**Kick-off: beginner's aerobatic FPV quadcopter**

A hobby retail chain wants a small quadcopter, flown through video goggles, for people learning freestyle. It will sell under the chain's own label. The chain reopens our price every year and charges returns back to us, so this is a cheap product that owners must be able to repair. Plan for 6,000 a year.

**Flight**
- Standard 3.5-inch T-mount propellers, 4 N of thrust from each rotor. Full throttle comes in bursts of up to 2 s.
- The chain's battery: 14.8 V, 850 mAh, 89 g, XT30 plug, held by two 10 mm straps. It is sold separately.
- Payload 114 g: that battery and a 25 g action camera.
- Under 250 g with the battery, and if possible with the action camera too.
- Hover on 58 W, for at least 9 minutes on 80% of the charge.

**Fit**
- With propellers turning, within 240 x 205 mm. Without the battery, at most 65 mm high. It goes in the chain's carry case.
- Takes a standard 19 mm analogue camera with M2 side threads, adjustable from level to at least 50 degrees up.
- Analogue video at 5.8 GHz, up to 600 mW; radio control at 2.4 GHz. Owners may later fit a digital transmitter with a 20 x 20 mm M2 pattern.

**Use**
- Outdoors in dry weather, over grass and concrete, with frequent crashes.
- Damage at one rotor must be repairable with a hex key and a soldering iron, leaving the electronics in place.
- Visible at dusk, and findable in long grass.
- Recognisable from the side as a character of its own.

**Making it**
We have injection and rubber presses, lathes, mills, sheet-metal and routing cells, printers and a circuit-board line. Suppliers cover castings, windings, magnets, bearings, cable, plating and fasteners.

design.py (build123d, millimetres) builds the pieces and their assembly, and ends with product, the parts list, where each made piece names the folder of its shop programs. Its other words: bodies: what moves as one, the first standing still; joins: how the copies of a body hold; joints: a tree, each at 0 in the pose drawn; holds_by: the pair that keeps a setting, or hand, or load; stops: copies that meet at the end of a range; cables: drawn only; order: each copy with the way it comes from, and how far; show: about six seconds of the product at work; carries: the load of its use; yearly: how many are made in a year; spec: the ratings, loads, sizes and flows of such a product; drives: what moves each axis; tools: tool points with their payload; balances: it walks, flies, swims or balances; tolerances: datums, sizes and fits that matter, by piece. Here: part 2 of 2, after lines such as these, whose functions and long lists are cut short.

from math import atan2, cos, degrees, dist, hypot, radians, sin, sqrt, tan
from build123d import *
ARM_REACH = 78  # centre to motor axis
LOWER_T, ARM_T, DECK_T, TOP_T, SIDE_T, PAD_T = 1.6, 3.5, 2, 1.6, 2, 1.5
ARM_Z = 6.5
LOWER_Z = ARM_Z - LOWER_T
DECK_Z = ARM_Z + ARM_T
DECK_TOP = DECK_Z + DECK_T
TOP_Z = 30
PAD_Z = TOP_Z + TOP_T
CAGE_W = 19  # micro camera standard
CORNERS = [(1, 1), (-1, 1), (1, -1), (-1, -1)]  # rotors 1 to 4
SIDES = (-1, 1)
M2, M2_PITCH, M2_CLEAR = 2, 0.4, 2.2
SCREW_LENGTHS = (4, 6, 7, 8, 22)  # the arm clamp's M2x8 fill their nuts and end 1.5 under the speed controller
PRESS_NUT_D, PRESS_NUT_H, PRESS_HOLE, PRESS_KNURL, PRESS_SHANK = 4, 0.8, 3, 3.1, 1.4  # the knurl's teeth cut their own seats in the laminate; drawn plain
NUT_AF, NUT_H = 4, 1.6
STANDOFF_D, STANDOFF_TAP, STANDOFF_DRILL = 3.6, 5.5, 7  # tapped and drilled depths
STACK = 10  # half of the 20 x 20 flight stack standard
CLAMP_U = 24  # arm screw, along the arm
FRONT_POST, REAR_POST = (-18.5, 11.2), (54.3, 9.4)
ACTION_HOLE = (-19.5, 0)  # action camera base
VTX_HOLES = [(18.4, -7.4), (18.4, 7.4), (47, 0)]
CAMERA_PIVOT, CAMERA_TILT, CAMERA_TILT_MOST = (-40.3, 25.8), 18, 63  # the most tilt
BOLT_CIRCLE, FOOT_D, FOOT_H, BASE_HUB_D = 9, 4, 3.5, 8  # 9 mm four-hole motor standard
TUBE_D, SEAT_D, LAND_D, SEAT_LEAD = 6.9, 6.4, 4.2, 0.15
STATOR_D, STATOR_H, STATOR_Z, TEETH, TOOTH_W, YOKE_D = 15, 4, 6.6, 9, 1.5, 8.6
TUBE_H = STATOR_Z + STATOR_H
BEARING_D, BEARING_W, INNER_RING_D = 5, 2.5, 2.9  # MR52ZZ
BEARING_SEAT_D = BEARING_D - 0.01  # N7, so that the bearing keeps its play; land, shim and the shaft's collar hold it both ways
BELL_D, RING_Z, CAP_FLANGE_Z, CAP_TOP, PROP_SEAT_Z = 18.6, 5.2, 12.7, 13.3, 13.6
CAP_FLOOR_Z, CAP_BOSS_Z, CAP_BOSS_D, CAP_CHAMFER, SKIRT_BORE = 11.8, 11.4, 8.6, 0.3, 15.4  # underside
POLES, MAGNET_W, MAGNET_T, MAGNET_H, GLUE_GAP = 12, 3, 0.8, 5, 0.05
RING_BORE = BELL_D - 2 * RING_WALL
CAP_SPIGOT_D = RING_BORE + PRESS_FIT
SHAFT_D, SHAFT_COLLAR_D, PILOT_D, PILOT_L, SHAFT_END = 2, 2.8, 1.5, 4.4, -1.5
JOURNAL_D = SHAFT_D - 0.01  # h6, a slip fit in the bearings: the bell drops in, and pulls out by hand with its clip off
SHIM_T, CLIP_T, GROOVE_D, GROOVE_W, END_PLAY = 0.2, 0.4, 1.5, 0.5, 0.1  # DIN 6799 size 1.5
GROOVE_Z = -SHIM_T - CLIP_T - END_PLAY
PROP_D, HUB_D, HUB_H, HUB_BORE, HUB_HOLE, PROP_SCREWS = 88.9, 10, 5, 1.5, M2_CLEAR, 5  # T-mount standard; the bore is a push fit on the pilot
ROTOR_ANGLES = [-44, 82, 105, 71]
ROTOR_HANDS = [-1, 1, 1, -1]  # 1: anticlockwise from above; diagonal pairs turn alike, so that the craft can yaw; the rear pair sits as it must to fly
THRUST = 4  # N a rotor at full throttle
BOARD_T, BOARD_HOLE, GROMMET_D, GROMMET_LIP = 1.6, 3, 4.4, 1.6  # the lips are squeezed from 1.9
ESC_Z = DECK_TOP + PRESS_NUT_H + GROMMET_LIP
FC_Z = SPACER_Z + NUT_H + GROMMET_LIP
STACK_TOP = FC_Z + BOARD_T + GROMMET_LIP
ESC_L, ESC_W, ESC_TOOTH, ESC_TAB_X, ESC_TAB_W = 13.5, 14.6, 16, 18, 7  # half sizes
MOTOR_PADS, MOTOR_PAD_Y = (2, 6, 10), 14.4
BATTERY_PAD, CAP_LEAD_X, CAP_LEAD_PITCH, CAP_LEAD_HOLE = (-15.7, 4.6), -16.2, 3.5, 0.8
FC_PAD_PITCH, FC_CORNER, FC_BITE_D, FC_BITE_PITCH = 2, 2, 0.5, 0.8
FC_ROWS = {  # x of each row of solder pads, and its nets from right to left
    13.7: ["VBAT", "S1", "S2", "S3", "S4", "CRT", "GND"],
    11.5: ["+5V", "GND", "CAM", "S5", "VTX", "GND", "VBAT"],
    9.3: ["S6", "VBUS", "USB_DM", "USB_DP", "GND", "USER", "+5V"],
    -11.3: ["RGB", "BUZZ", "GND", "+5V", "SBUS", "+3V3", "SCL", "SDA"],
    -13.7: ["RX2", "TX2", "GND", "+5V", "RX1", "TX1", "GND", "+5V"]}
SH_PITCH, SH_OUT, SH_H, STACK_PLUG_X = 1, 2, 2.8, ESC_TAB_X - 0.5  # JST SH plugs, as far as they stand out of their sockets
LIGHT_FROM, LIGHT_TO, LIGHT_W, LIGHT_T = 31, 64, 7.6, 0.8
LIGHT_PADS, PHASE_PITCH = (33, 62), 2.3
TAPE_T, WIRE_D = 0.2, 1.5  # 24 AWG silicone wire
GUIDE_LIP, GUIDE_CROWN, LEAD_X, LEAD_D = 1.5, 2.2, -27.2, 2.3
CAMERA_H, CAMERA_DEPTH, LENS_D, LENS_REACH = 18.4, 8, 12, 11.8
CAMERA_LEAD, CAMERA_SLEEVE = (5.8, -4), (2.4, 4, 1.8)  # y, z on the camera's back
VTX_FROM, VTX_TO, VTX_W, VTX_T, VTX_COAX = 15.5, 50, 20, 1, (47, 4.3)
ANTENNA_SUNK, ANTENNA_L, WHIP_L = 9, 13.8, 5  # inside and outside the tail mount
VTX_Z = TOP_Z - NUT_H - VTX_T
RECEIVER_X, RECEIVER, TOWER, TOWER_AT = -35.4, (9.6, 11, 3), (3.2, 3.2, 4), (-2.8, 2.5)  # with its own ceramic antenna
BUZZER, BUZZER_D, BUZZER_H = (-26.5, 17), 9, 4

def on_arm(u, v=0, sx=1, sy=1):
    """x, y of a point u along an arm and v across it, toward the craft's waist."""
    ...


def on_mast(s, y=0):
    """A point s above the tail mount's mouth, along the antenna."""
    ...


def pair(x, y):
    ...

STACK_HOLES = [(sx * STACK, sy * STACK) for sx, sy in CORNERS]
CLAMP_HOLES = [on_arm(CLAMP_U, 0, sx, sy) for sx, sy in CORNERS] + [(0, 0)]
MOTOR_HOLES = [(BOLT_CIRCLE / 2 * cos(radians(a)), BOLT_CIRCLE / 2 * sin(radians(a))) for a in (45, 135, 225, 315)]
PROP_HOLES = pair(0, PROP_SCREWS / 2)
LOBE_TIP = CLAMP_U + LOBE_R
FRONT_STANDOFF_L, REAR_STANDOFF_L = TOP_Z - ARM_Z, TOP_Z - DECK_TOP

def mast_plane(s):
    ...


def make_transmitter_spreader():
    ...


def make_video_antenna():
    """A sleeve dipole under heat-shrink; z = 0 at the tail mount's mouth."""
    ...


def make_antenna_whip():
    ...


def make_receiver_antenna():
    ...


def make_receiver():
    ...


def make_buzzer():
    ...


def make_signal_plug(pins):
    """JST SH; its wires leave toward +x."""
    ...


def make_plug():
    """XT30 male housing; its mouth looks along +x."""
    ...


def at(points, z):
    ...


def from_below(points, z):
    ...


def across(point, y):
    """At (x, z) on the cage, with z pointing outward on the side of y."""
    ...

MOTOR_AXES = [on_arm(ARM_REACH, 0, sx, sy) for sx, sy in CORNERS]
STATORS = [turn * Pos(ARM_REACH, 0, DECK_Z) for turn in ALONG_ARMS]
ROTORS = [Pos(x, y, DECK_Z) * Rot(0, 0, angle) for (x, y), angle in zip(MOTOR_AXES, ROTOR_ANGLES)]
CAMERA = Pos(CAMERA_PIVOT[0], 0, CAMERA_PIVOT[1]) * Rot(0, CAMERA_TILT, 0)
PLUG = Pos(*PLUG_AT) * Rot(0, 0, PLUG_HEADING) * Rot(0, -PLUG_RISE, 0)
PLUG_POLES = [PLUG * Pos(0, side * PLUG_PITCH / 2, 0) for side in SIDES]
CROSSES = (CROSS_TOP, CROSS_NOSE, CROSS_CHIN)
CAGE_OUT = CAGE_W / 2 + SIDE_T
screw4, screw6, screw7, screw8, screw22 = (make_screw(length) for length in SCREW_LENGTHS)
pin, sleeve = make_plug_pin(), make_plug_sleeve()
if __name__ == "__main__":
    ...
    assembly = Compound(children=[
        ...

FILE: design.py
        Pos(0, 0, VTX_Z) * make_transmitter_spreader(),  # Transmitter heat spreader-1
        Pos(VTX_FROM, 0, VTX_Z) * Rot(0, 180, 0) * make_signal_plug(4),  # Transmitter plug-1
        mast_plane(0).location * make_video_antenna(),  # Video antenna-1
        mast_plane(0).location * make_antenna_whip(),  # Antenna whip-1
        Pos(RECEIVER_X, 0, ARM_Z) * make_receiver(),  # Receiver-1
        Pos(RECEIVER_X, 0, ARM_Z) * make_receiver_antenna(),  # Receiver antenna-1
        Pos(BUZZER[0], CAGE_W / 2, BUZZER[1]) * Rot(90, 0, 0) * make_buzzer(),  # Buzzer-1
        PLUG * make_plug(),  # Battery plug-1
        *[place * pin for place in PLUG_POLES],  # Plug pin
        *[place * sleeve for place in PLUG_POLES],  # Plug sleeve
        *[place * screw4 for place in [across(CAMERA_PIVOT, side * CAGE_OUT) for side in SIDES] + at(pair(STACK, STACK) + [ACTION_HOLE], PAD_Z)],  # Screw M2x4
        *[place * screw6 for place in from_below(pair(*FRONT_POST), LOWER_Z) + from_below(pair(*REAR_POST), DECK_Z) + at(pair(*FRONT_POST) + pair(*REAR_POST) + VTX_HOLES, PAD_Z)],  # Screw M2x6
        *[across(point, side * CAGE_OUT) * screw6 for side in SIDES for point in CROSSES],  # Screw M2x6
        *[motor * place * screw7 for motor in STATORS for place in from_below(MOTOR_HOLES, -ARM_T)],  # Screw M2x7
        *[rotor * place * screw7 for rotor in ROTORS for place in at(PROP_HOLES, PROP_SEAT_Z + HUB_H)],  # Screw M2x7
        *[place * screw8 for place in from_below(CLAMP_HOLES, LOWER_Z)],  # Screw M2x8
        *[place * screw22 for place in from_below(STACK_HOLES, LOWER_Z)],  # Screw M2x22
    ])

# ---- The product
def copies(name, *numbers):
    return [f"{name}-{n}" for n in numbers]


def run(name, first, count):
    return copies(name, *range(first, first + count))


def thread(male, start, end):
    return {"male": male, "d": M2, "pitch": M2_PITCH, "from": list(start), "to": list(end)}


def screw(length):
    return {"bought": f"button head socket screw M2x{length}, 10.9, nylon locking patch", "material": "steel", "finish": "blackened steel", "threads": [thread(True, (0, 0, 0), (0, 0, -length))]}


def nylon(name, height, finish="black plastic"):
    return {"bought": name, "material": "PA6", "finish": finish, "threads": [thread(False, (0, 0, 0), (0, 0, height))]}


def laminate(folder):
    return {"folder": folder, "material": "FR4", "finish": "#28292c plastic"}


def standoff(folder, length):
    return {"folder": folder, "material": "aluminium 6061-T6", "finish": "black anodised",
            "threads": [thread(False, (0, 0, 0), (0, 0, STANDOFF_TAP)), thread(False, (0, 0, length), (0, 0, length - STANDOFF_TAP))]}


def soft_mount(folder):
    return {"folder": folder, "material": "TPU", "finish": "#f7dc1e plastic"}


STATOR_UNIT = "wound brushless motor stator 1504, 9 slots, 3600 KV, 14.8 V 15 A"
BEARING_UNIT = "ball bearing MR52ZZ 2 x 5 x 2.5"
CAMERA_UNIT = "waterproof analog FPV camera, 19 mm, 5 V 0.6 W"
VTX_UNIT = "5.8 GHz video transmitter module, 25 to 600 mW, 7 to 26 V 3 W"
ANTENNA_UNIT = "5.8 GHz sleeve dipole antenna with U.FL lead"
RECEIVER_UNIT = "2.4 GHz ExpressLRS receiver module with ceramic tower antenna, in heat-shrink, 5 V 0.5 W"
PLUG_UNIT = "XT30 male battery plug, 30 A, with heat-shrink sleeves"
TAPE = {"bought": "acetate cloth tape, 10 mm", "material": "fabric", "finish": "#2a2b2e plastic", "flexible": True}

pieces = {
    "Lower plate": laminate("lower_plate"), "Arm": laminate("arm"), "Deck plate": laminate("deck_plate"), "Top plate": laminate("top_plate"), "Side plate": laminate("side_plate"),
    "Front standoff": standoff("front_standoff", FRONT_STANDOFF_L), "Rear standoff": standoff("rear_standoff", REAR_STANDOFF_L), "Cross standoff": standoff("cross_standoff", CAGE_W),
    "Grip pad": {"folder": "grip_pad", "material": "rubber EPDM", "finish": "black rubber"},
    "Tail mount": soft_mount("tail_mount"), "Nose bumper": soft_mount("nose_bumper"), "Lead guide": soft_mount("lead_guide"),
    "Motor base": {"folder": "motor_base", "material": "aluminium 6061-T6", "finish": "aluminium", "threads": [thread(False, (*p, 0), (*p, FOOT_H)) for p in MOTOR_HOLES]},
    "Bell cap": {"folder": "bell_cap", "material": "aluminium 6061-T6", "finish": "aluminium", "threads": [thread(False, (*p, CAP_BOSS_Z), (*p, PROP_SEAT_Z)) for p in PROP_HOLES]},
    "Rotor flux ring": {"folder": "flux_ring", "material": "mild steel S235", "finish": "nickel"},
    "Motor shaft": {"folder": "motor_shaft", "material": "stainless steel 420", "finish": "stainless steel"},
    "Speed controller": {"folder": "speed_controller", "material": "FR4", "finish": "black plastic"},
    "Flight controller": {"folder": "flight_controller", "material": "FR4", "finish": "black plastic"},
    "Light board": {"folder": "light_board", "material": "FR4", "finish": "black plastic"},
    **{f"Propeller {hand}": {"bought": f"three-blade propeller 3.5 x 2 inch, T-mount, balanced, {hand}", "material": "PC", "finish": "#8a8c8f clear"} for hand in ("CW", "CCW")},
    "Stator core": {"bought": STATOR_UNIT, "material": "electrical steel", "finish": "#3f5a48 paint", "grams": 2.4},
    "Stator windings": {"bought": STATOR_UNIT, "material": "copper", "finish": "copper", "grams": 1.2},
    "Rotor magnet": {"bought": f"neodymium arc magnet N52H, {MAGNET_W} x {MAGNET_H} x {MAGNET_T}", "material": "neodymium", "finish": "nickel", "grams": 0.09},
    "Bearing outer ring": {"bought": BEARING_UNIT, "material": "steel", "finish": "steel", "grams": 0.14},
    "Bearing inner ring": {"bought": BEARING_UNIT, "material": "steel", "finish": "steel", "grams": 0.06},
    "Shim": {"bought": "shim washer 2 x 2.9 x 0.2", "material": "brass", "finish": "brass"},
    "Shaft clip": {"bought": "DIN6799 1.5"},
    "Press nut": {"bought": "knurled press nut M2", "material": "steel", "finish": "zinc steel", "threads": [thread(False, (0, 0, -PRESS_SHANK), (0, 0, PRESS_NUT_H))]},
    "Nylon nut": nylon("nylon hexagon nut M2", NUT_H), "White nylon nut": nylon("nylon hexagon nut M2, natural", NUT_H, "white plastic"),
    "Nylon standoff": nylon("nylon hexagon standoff M2 x 6, female-female", TOP_Z - STACK_TOP),
    "Grommet": {"bought": "silicone damping grommet M2 for a 3 mm hole, 5.4 long", "material": "silicone", "finish": "black rubber"},
    "Capacitor": {"bought": "low-ESR electrolytic capacitor 220 uF 35 V, 8 x 11.5", "material": "aluminium", "finish": "black plastic", "grams": 1.1},
    "Capacitor staking": {"bought": "epoxy staking resin", "material": "resin", "finish": "black plastic", "grams": 0.1},
    "Stack plug": {"bought": "JST SH 7-pin plug", "material": "PBT-GF30", "finish": "white plastic", "grams": 0.06},
    "Transmitter plug": {"bought": "JST SH 4-pin plug", "material": "PBT-GF30", "finish": "white plastic", "grams": 0.04},
    "Inner tape": TAPE, "Outer tape": TAPE,
    "Camera": {"bought": CAMERA_UNIT, "material": "ABS", "finish": "#202126 plastic", "grams": 5.5,
               "threads": [thread(False, (0, side * CAGE_W / 2, 0), (0, side * (CAGE_W / 2 - 3), 0)) for side in SIDES]},  # brass inserts, drawn as part of the case
    "Camera lens": {"bought": CAMERA_UNIT, "material": "glass", "finish": "#3b4048 plastic", "grams": 0.2},
    "Camera lead sleeve": {"bought": CAMERA_UNIT, "material": "silicone", "finish": "black rubber", "grams": 0.02},
    "Video transmitter": {"bought": VTX_UNIT, "material": "FR4", "finish": "#b9b7a4 plastic", "grams": 3.2},
    "Transmitter shield": {"bought": VTX_UNIT, "material": "steel", "finish": "nickel", "grams": 0.8},
    "Transmitter heat spreader": {"bought": VTX_UNIT, "material": "copper", "finish": "copper", "grams": 0.5},
    "Video antenna": {"bought": ANTENNA_UNIT, "material": "brass", "finish": "black rubber", "grams": 1.1},
    "Antenna whip": {"bought": ANTENNA_UNIT, "material": "copper", "finish": "white plastic", "grams": 0.01},
    "Receiver": {"bought": RECEIVER_UNIT, "material": "FR4", "finish": "black plastic", "grams": 0.5},
    "Receiver antenna": {"bought": RECEIVER_UNIT, "material": "ceramic", "finish": "black plastic", "grams": 0.1},
    "Buzzer": {"bought": "active buzzer 9 mm, 5 V 30 mA", "material": "ABS", "finish": "black plastic", "grams": 0.7},
    "Battery plug": {"bought": PLUG_UNIT, "material": "PA6", "finish": "#f6c338 plastic", "grams": 0.4},
    "Plug pin": {"bought": PLUG_UNIT, "material": "brass", "finish": "gold", "grams": 0.3},
    "Plug sleeve": {"bought": PLUG_UNIT, "material": "PVC", "finish": "black rubber", "grams": 0.03},
    **{f"Screw M2x{length}": screw(length) for length in SCREW_LENGTHS},
}

ABOVE, BELOW, AHEAD, ASTERN = [0, 0, 1], [0, 0, -1], [-1, 0, 0], [1, 0, 0]
LEFT, RIGHT = [0, -1, 0], [0, 1, 0]
PROPELLERS = ["Propeller CW-1", "Propeller CCW-1", "Propeller CCW-2", "Propeller CW-2"]
CAMERA_PARTS = ["Camera-1", "Camera lens-1", "Camera lead sleeve-1"]
MOTORS = range(1, 5)


def put(names, way=None, travel=30):
    names = [names] if isinstance(names, str) else names
    return {"put": names, "from": list(way), "travel": travel} if way else {"put": names}


def rotor_body(n):
    return [f"{name}-{n}" for name in ("Motor shaft", "Bell cap", "Rotor flux ring", "Shim", "Shaft clip")] + [
        PROPELLERS[n - 1], *run("Bearing inner ring", 2 * n - 1, 2), *run("Rotor magnet", POLES * (n - 1) + 1, POLES), *run("Screw M2x7", 15 + 2 * n, 2)]


def motor_joins(n):
    return [[f"Stator core-{n}", f"Motor base-{n}", "glue"], [f"Motor shaft-{n}", f"Bell cap-{n}", "press"], [f"Rotor flux ring-{n}", f"Bell cap-{n}", "press"],
            [f"Shaft clip-{n}", f"Motor shaft-{n}", "snap"],
            *[[f"Bearing outer ring-{k}", f"Motor base-{n}", "press"] for k in (2 * n - 1, 2 * n)],
            *[[magnet, f"{seat}-{n}", "glue"] for magnet in run("Rotor magnet", POLES * (n - 1) + 1, POLES) for seat in ("Rotor flux ring", "Bell cap")],
            [f"Light board-{n}", f"Arm-{n}", "glue"], [f"Inner tape-{n}", f"Arm-{n}", "glue"], [f"Outer tape-{n}", f"Arm-{n}", "glue"]]  # adhesive tapes


def motor_steps(n):
    angle = radians(ROTOR_ANGLES[n - 1])
    return [{"group": f"bell {n}", "steps": [put(f"Bell cap-{n}"), put(f"Motor shaft-{n}", BELOW), put(f"Rotor flux ring-{n}", BELOW),
                                             put(run("Rotor magnet", POLES * (n - 1) + 1, POLES), BELOW)]},  # then balanced in two planes to 0.01 g mm; the dabs of putty are left out
            {"group": f"motor {n}", "steps": [
                put(f"Motor base-{n}"), put(copies("Bearing outer ring", 2 * n - 1) + copies("Bearing inner ring", 2 * n - 1), BELOW),
                put(copies("Bearing outer ring", 2 * n) + copies("Bearing inner ring", 2 * n), ABOVE), put([f"Stator core-{n}", f"Stator windings-{n}"], ABOVE),
                put(f"@bell {n}", ABOVE), put(f"Shim-{n}", BELOW), put(f"Shaft clip-{n}", (-cos(angle), -sin(angle), 0), 15)]},
            put(f"@motor {n}", ABOVE), put(run("Screw M2x7", 4 * n - 3, 4), BELOW), put(f"Light board-{n}", ABOVE)]


order = [
    {"group": "deck", "steps": [put("Deck plate-1"), put(run("Press nut", 1, 9), ABOVE)]},
    put("Lower plate-1"), *[put(f"Arm-{n}", ABOVE) for n in MOTORS], put("@deck", ABOVE), put(run("Screw M2x8", 1, 5), BELOW), put(run("Screw M2x22", 1, 4), BELOW),
    put(run("Front standoff", 1, 2) + run("Rear standoff", 1, 2), ABOVE), put(run("Screw M2x6", 1, 4), BELOW),
    *[step for n in MOTORS for step in motor_steps(n)],
    put(["Receiver-1", "Receiver antenna-1"], ABOVE),
    {"group": "speed controller", "steps": [put("Speed controller-1"), put("Capacitor-1", BELOW), {"put": ["Capacitor staking-1"], "in_place": "poured"}, put(run("Grommet", 1, 4), ABOVE)]},
    put("@speed controller", ABOVE), put(run("Nylon nut", 1, 4), ABOVE),
    {"put": run("Inner tape", 1, 4) + run("Outer tape", 1, 4), "in_place": "wound"},
    {"group": "flight controller", "steps": [put("Flight controller-1"), put(run("Grommet", 5, 4), ABOVE)]}, put("@flight controller", ABOVE),
    put(run("Nylon nut", 5, 2) + run("Nylon standoff", 1, 2), ABOVE), put("Stack plug-1", ASTERN, 10),
    {"group": "right cheek", "steps": [put("Side plate-2"), put("Buzzer-1", LEFT), put(run("Cross standoff", 1, 3), LEFT), put(run("Screw M2x6", 15, 3), RIGHT),
                                       put("Nose bumper-1", LEFT), put(CAMERA_PARTS, LEFT), put("Screw M2x4-2", RIGHT)]},
    {"put": ["@right cheek"], "path": [[0, 2.5, 0], [-40, 0, 0]]},
    {"put": ["Side plate-1"], "path": [[0, -3, 0], [-45, 0, 0]]}, put(run("Screw M2x6", 12, 3) + ["Screw M2x4-1"], LEFT),
    put("Tail mount-1", ABOVE),
    {"group": "top", "steps": [put("Top plate-1"), put("Press nut-10", BELOW), put("Grip pad-1", ABOVE), put("Lead guide-1", AHEAD), put(run("Screw M2x6", 9, 3), ABOVE),
                               put(run("Nylon nut", 7, 3), BELOW), put(["Video transmitter-1", "Transmitter shield-1", "Transmitter heat spreader-1"], BELOW),
                               put(run("White nylon nut", 1, 3), BELOW), put("Transmitter plug-1", AHEAD, 10)]},
    put("@top", ABOVE), put(run("Screw M2x6", 5, 4) + run("Screw M2x4", 3, 3), ABOVE),
    put(["Video antenna-1", "Antenna whip-1"], mast_plane(0).z_dir),
    put(["Battery plug-1", *run("Plug pin", 1, 2), *run("Plug sleeve", 1, 2)], ABOVE),
    put(PROPELLERS, ABOVE), put(run("Screw M2x7", 17, 8), ABOVE),
]


def cable(d, finish, *points):
    """Each point is (place, direction), on the frame unless a body's name stands first."""
    return {"d": d, "finish": finish, "through": [[p[0] if len(p) > 2 else "frame", [round(v, 2) for v in p[-2]], [round(v, 3) for v in p[-1]]] for p in points]}


def phase_wires(sx, sy):
    """Three wires from the speed controller to the light board, and three from there to the windings."""
    def point(u, v, z, du=1, dv=0, dz=0):
        return (*on_arm(u, v, sx, sy), z), (*on_arm(du, dv, sx, sy), dz)
    r, wires = WIRE_D / 2, []
    on_esc, on_deck, on_light = ESC_Z + BOARD_T + r, DECK_TOP + r + 0.05, DECK_Z + LIGHT_T + r
    for x, past_nut, lane in zip(MOTOR_PADS, (4.1, 2.55, -2.75), (1, 0, -1)):
        wires.append(cable(WIRE_D, "black rubber", ((sx * x, sy * MOTOR_PAD_Y, on_esc), (sx * 0.3 * (lane + 1) + sx * 0.6 * (lane < 0), sy, 0.15)),
                           point(CLAMP_U + 1.5, past_nut, on_deck + 0.5, dv=-0.05 * past_nut, dz=-0.3), point(LOBE_TIP, (past_nut + lane * PHASE_PITCH) / 2, on_deck, dv=0.2 * (lane * PHASE_PITCH - past_nut), dz=-0.15),
                           point(LIGHT_PADS[0] + 0.8, lane * PHASE_PITCH, on_light, dz=-0.1)))
        wires.append(cable(WIRE_D, "black rubber", point(LIGHT_PADS[1] - 0.8, lane * PHASE_PITCH, on_light), point(ARM_REACH - 10.3, lane * WIRE_D, on_light),
                           point(ARM_REACH - 5.6, lane * WIRE_D, DECK_Z + STATOR_Z - 1, 0.15, 0, 1)))
    return wires


def battery_lead(side, finish):
    pole, heading = PLUG_POLES[side < 0], tuple(PLUG.x_axis.direction)
    y = side * (LEAD_D / 2 + 0.03)
    return cable(LEAD_D, finish, ((BATTERY_PAD[0], side * BATTERY_PAD[1], ESC_Z + BOARD_T + LEAD_D / 2), AHEAD), ((LEAD_X, y, TOP_Z - GUIDE_LIP), ABOVE), ((LEAD_X, y, PAD_Z + GUIDE_CROWN), ABOVE),
                 ((-36 + side, 3.4 + 1.6 * side, 45.5), (-0.75, 0.6, 0.3)), (tuple((pole * Pos(-6, 0, 0)).position), heading), (tuple((pole * Pos(-2.5, 0, 0)).position), heading))


def fc_pad(row, index):
    x, nets = list(FC_ROWS.items())[row]
    return x, ((len(nets) - 1) / 2 - index) * FC_PAD_PITCH, FC_Z + BOARD_T + SIGNAL_D / 2


SIGNAL_D, COAX_D = 0.8, 1.1
RED, BLACK, YELLOW, WHITE = "#d8321e plastic", "black rubber", "#f0c820 plastic", "white plastic"
# Supply rails
#   VBAT  4S pack, 14.8 V (16.8 V full), 4 A in hover and 48 A at full throttle: XT30 plug, two 18 AWG leads, speed controller with its 220 uF capacitor
#         The board and its two 1 W shunts bear the motors' 60 A peak. The flight controller reads the shunts, and after 2 s above the plug's 30 A it throttles back to that.
#   +10V  regulator on the speed controller, 0.05 A: gate drivers and its own 3.3 V regulator
#   +5V   1 A step-down converter on the flight controller, or the USB socket, each through a diode, 0.6 A: camera, receiver, buzzer and its own 3.3 V regulator
#   +3V3  0.03 A on the speed controller: motor controllers, current amplifier; 0.3 A on the flight controller: processor, gyro, barometer, overlay chip, memory card
# Loads
#   rotors 1 to 4   one bridge each on the speed controller, 30 A in a burst; three 24 AWG phase wires by way of the arm's light board; position from back-EMF, no encoder or brake
#   arm lights   fed from their motor's phases, so lit while it runs
#   flight controller   seven wires from the speed controller: VBAT, four motor signals, current, ground
#   camera   5 V, ground, video       video transmitter   VBAT, ground, video, control; coaxial lead to its antenna
#   receiver   5 V, ground, serial pair; its antenna stands on it       buzzer   5 V and its switched minus
# The radio's disarm switch and the failsafe stop the motors; unplugging cuts the supply.
# Such a craft has no fuse, and its pack no protection board: the flight controller reads voltage and current, and warns by buzzer and overlay.
cables = [wire for corner in CORNERS for wire in phase_wires(*corner)] + [battery_lead(1, RED), battery_lead(-1, BLACK)]
for k, finish in enumerate((RED, YELLOW, YELLOW, YELLOW, YELLOW, WHITE, BLACK)):  # speed controller to flight controller
    cables.append(cable(SIGNAL_D, finish, ((STACK_PLUG_X + SH_OUT, (3 - k) * SH_PITCH, ESC_Z + BOARD_T + SH_H / 2), ASTERN),
                        ((ESC_TAB_X + 4.2, 1.15 * (3 - k), FC_Z - 0.7), ABOVE), ((ESC_TAB_X + 1.2, 1.4 * (3 - k), fc_pad(0, k)[2]), AHEAD), (fc_pad(0, k), AHEAD)))
for k, finish in enumerate((RED, BLACK, YELLOW)):  # camera; the wave over the flight controller is its slack for the whole tilt
    back, mouth = (CAMERA * Pos(CAMERA_DEPTH / 2 + x, CAMERA_LEAD[0] + 1 - k, CAMERA_LEAD[1]) for x in (0, CAMERA_SLEEVE[0]))
    cables.append(cable(SIGNAL_D, finish, (fc_pad(1, k), (-1, 0, 0.5)), ((1, 7 - 1.2 * k, STACK_TOP + 2), AHEAD), ((-8, -k, STACK_TOP + 2.5), AHEAD),
                        ((-17, 6.8 - k, STACK_TOP + 3.5), AHEAD), ((-25, 6.8 - k, STACK_TOP + 2), (-1, 0, -0.7)), ((-31, 6.8 - k, STACK_TOP - 2.6), (-1, 0, -0.9)),
                        *(("camera", tuple(place.position), (-cos(radians(CAMERA_TILT)), 0, sin(radians(CAMERA_TILT)))) for place in (mouth, back))))
for k, finish in enumerate((WHITE, YELLOW, BLACK, RED)):  # video transmitter; the loop lets it be plugged in with the top plate lifted
    cables.append(cable(SIGNAL_D, finish, (fc_pad(1, 3 + k), (-1, -1.1 + 0.3 * k, 0.9)), ((3.6, -7.2 - 0.9 * k, STACK_TOP + 2.6), (-1, -0.1, 0.1)),
                        ((0.6 - 0.9 * k, -4.4, STACK_TOP + 3), RIGHT), ((3.6, (k - 1.5) * SH_PITCH, STACK_TOP + 3), (1, 0, -0.05)),
                        ((VTX_FROM - SH_OUT, (k - 1.5) * SH_PITCH, VTX_Z - SH_H / 2), ASTERN)))

for k, finish in enumerate((WHITE, YELLOW, BLACK, RED)):  # receiver; the red wire keeps a loop of slack
    loop = [((-14.6, -10.2, STACK_TOP + 1.6), (0, -1, 0.2)), ((-15.2, -12.8, FC_Z + 2), BELOW), ((-16, -9.6, FC_Z - 0.8), (-0.6, 1, -0.1))] if finish == RED else [((-18.5, -6 - 0.8 * k, FC_Z + 1.4), (-1, -0.2, -0.7))]
    cables.append(cable(SIGNAL_D, finish, (fc_pad(4, 4 + k), (-0.3, -0.6, 1) if finish == RED else (-1, -0.8, 0.3)), *loop, ((-25, -5.8 - 0.9 * k, 15.5), (-1, 0, -0.7)),
                        ((RECEIVER_X + 5, -4.6 - 0.9 * k, 11.8), (-1, 0.6, -0.5)), ((RECEIVER_X + 1.5, -1.5 - k, ARM_Z + RECEIVER[2] + SIGNAL_D / 2), (-1, 0.8, -0.3))))
for k, (index, finish) in enumerate(((1, BLACK), (3, RED))):  # buzzer
    cables.append(cable(SIGNAL_D, finish, (fc_pad(3, index), (-1, 0.3, 0.5)), ((-17.5, 8.2 - 1.1 * k, STACK_TOP), (-1, 0.2, -0.4)),
                        ((BUZZER[0] + 0.35 * BUZZER_D, 8.2 - 1.1 * k, BUZZER[1] + 0.35 * BUZZER_D), (-1, 0, -1))))
cables.append(cable(COAX_D, BLACK, ((*VTX_COAX, VTX_Z - 1.4), (0.6, -0.1, -1)), ((52.8, 1.6, 21), (1, -0.4, 0)), (on_mast(-15.5), mast_plane(0).z_dir), (on_mast(-ANTENNA_SUNK), mast_plane(0).z_dir)))

product = {
    "name": "3.5-inch FPV freestyle quadcopter drone",
    "yearly": 6000,
    "pieces": pieces,
    "bodies": {"frame": ["Lower plate-1"], **{f"rotor {n}": rotor_body(n) for n in MOTORS}, "camera": [*CAMERA_PARTS, *run("Screw M2x4", 1, 2)]},
    "joins": [*[[nut, "Deck plate-1", "press"] for nut in run("Press nut", 1, 9)], ["Press nut-10", "Top plate-1", "press"], *[join for n in MOTORS for join in motor_joins(n)],
              ["Lead guide-1", "Top plate-1", "snap"], ["Nose bumper-1", "Cross standoff-3", "press"], ["Capacitor-1", "Speed controller-1", "solder"],
              *[["Capacitor staking-1", other, "glue"] for other in ("Capacitor-1", "Speed controller-1")],
              *[["Tail mount-1", post, "press"] for post in run("Rear standoff", 1, 2)], ["Video antenna-1", "Tail mount-1", "press"],
              ["Grip pad-1", "Top plate-1", "glue"], ["Receiver-1", "Lower plate-1", "glue"], ["Buzzer-1", "Side plate-2", "glue"]],  # double-sided tape
    "joints": [*[{"name": f"rotor {n}", "type": "hinge", "on": "frame", "moves": f"rotor {n}", "at": [*MOTOR_AXES[n - 1], DECK_Z + TUBE_H / 2], "axis": [0, 0, ROTOR_HANDS[n - 1]]} for n in MOTORS],
               {"name": "camera tilt", "type": "hinge", "on": "frame", "moves": "camera", "at": [CAMERA_PIVOT[0], 0, CAMERA_PIVOT[1]], "axis": [0, 1, 0],
                "range": [-CAMERA_TILT, CAMERA_TILT_MOST - CAMERA_TILT], "holds_by": ["Screw M2x4-1", "Side plate-1"]}],
    "stops": [{"joint": "camera tilt", "at": end - CAMERA_TILT, "between": ["Camera-1", "Cross standoff-1"]} for end in (0, CAMERA_TILT_MOST)],
    # 2.65 mN m per ampere: 9 A lasting, 15 A peak; the propeller takes 12 A at its 38,000 rpm
    "drives": [{"joint": f"rotor {n}", "by": [f"Stator core-{n}", f"Rotor flux ring-{n}"], "rated": 0.024, "peak": 0.04, "speed": 228000} for n in MOTORS],
    "tools": [{"on": "Grip pad-1", "at": [5, 0, PAD_Z + PAD_T], "payload_kg": 0.114}],  # the 89 g pack and a 25 g action camera
    "carries": [{"on": ["Grip pad-1"], "newtons": 7.5}],  # that payload at full thrust
    "balances": True,
    "tolerances": {  # the press fit of the bell, and the faces that set its end play
        "Bell cap": {"general": "ISO 2768-fH", "datums": [[CAP_BOSS_D / 2 - 0.5, 0, PROP_SEAT_Z], [SHAFT_D / 2, 0, CAP_FLANGE_Z]],
                     "features": [{"at": [CAP_SPIGOT_D / 2, 0, CAP_FLOOR_Z], "size": "js7", "position": 0.02}]},
        "Rotor flux ring": {"general": "ISO 2768-fH", "datums": [[BELL_D / 2 - 0.1, 0, CAP_FLANGE_Z - RING_Z]], "features": [{"at": [RING_BORE / 2, 0, MAGNET_H], "size": "JS7"}]},
        "Motor shaft": {"general": "ISO 2768-fH", "datums": [[SHAFT_COLLAR_D / 2 - 0.2, 0, TUBE_H], [JOURNAL_D / 2, 0, STATOR_Z]],
                        "features": [{"at": [GROOVE_D / 2 + 0.1, 0, GROOVE_Z], "place": 0.02}]},
        "Motor base": {"general": "ISO 2768-fH", "datums": [[LAND_D / 2 + 0.2, 0, BEARING_W], [BEARING_SEAT_D / 2, 0, BEARING_W / 2]],
                       "features": [{"at": [LAND_D / 2 + 0.2, 0, TUBE_H - BEARING_W], "place": 0.03}]}},
    "cables": cables,
    "order": order,
    "show": [{"move": {"camera tilt": 27}, "seconds": 0.8}, {"move": {"camera tilt": -18}, "seconds": 0.8}, {"move": {"camera tilt": 0}, "seconds": 0.4}, {"light": True, "seconds": 0.3},
             {"move": {f"rotor {n}": 360 for n in MOTORS}, "seconds": 1.2, "steady": True}, {"move": {f"rotor {n}": 2880 for n in MOTORS}, "seconds": 2.5, "steady": True}],
    "spec": {"grams": 135.4, "volts": 14.8, "watts": 58, "use": "outdoor",  # mass without the pack; power in hover
             "loads": [{"on": name, "newtons": THRUST, "way": ABOVE, "at": [*axis, DECK_Z + PROP_SEAT_Z + HUB_H / 2]} for name, axis in zip(PROPELLERS, MOTOR_AXES)]},
}
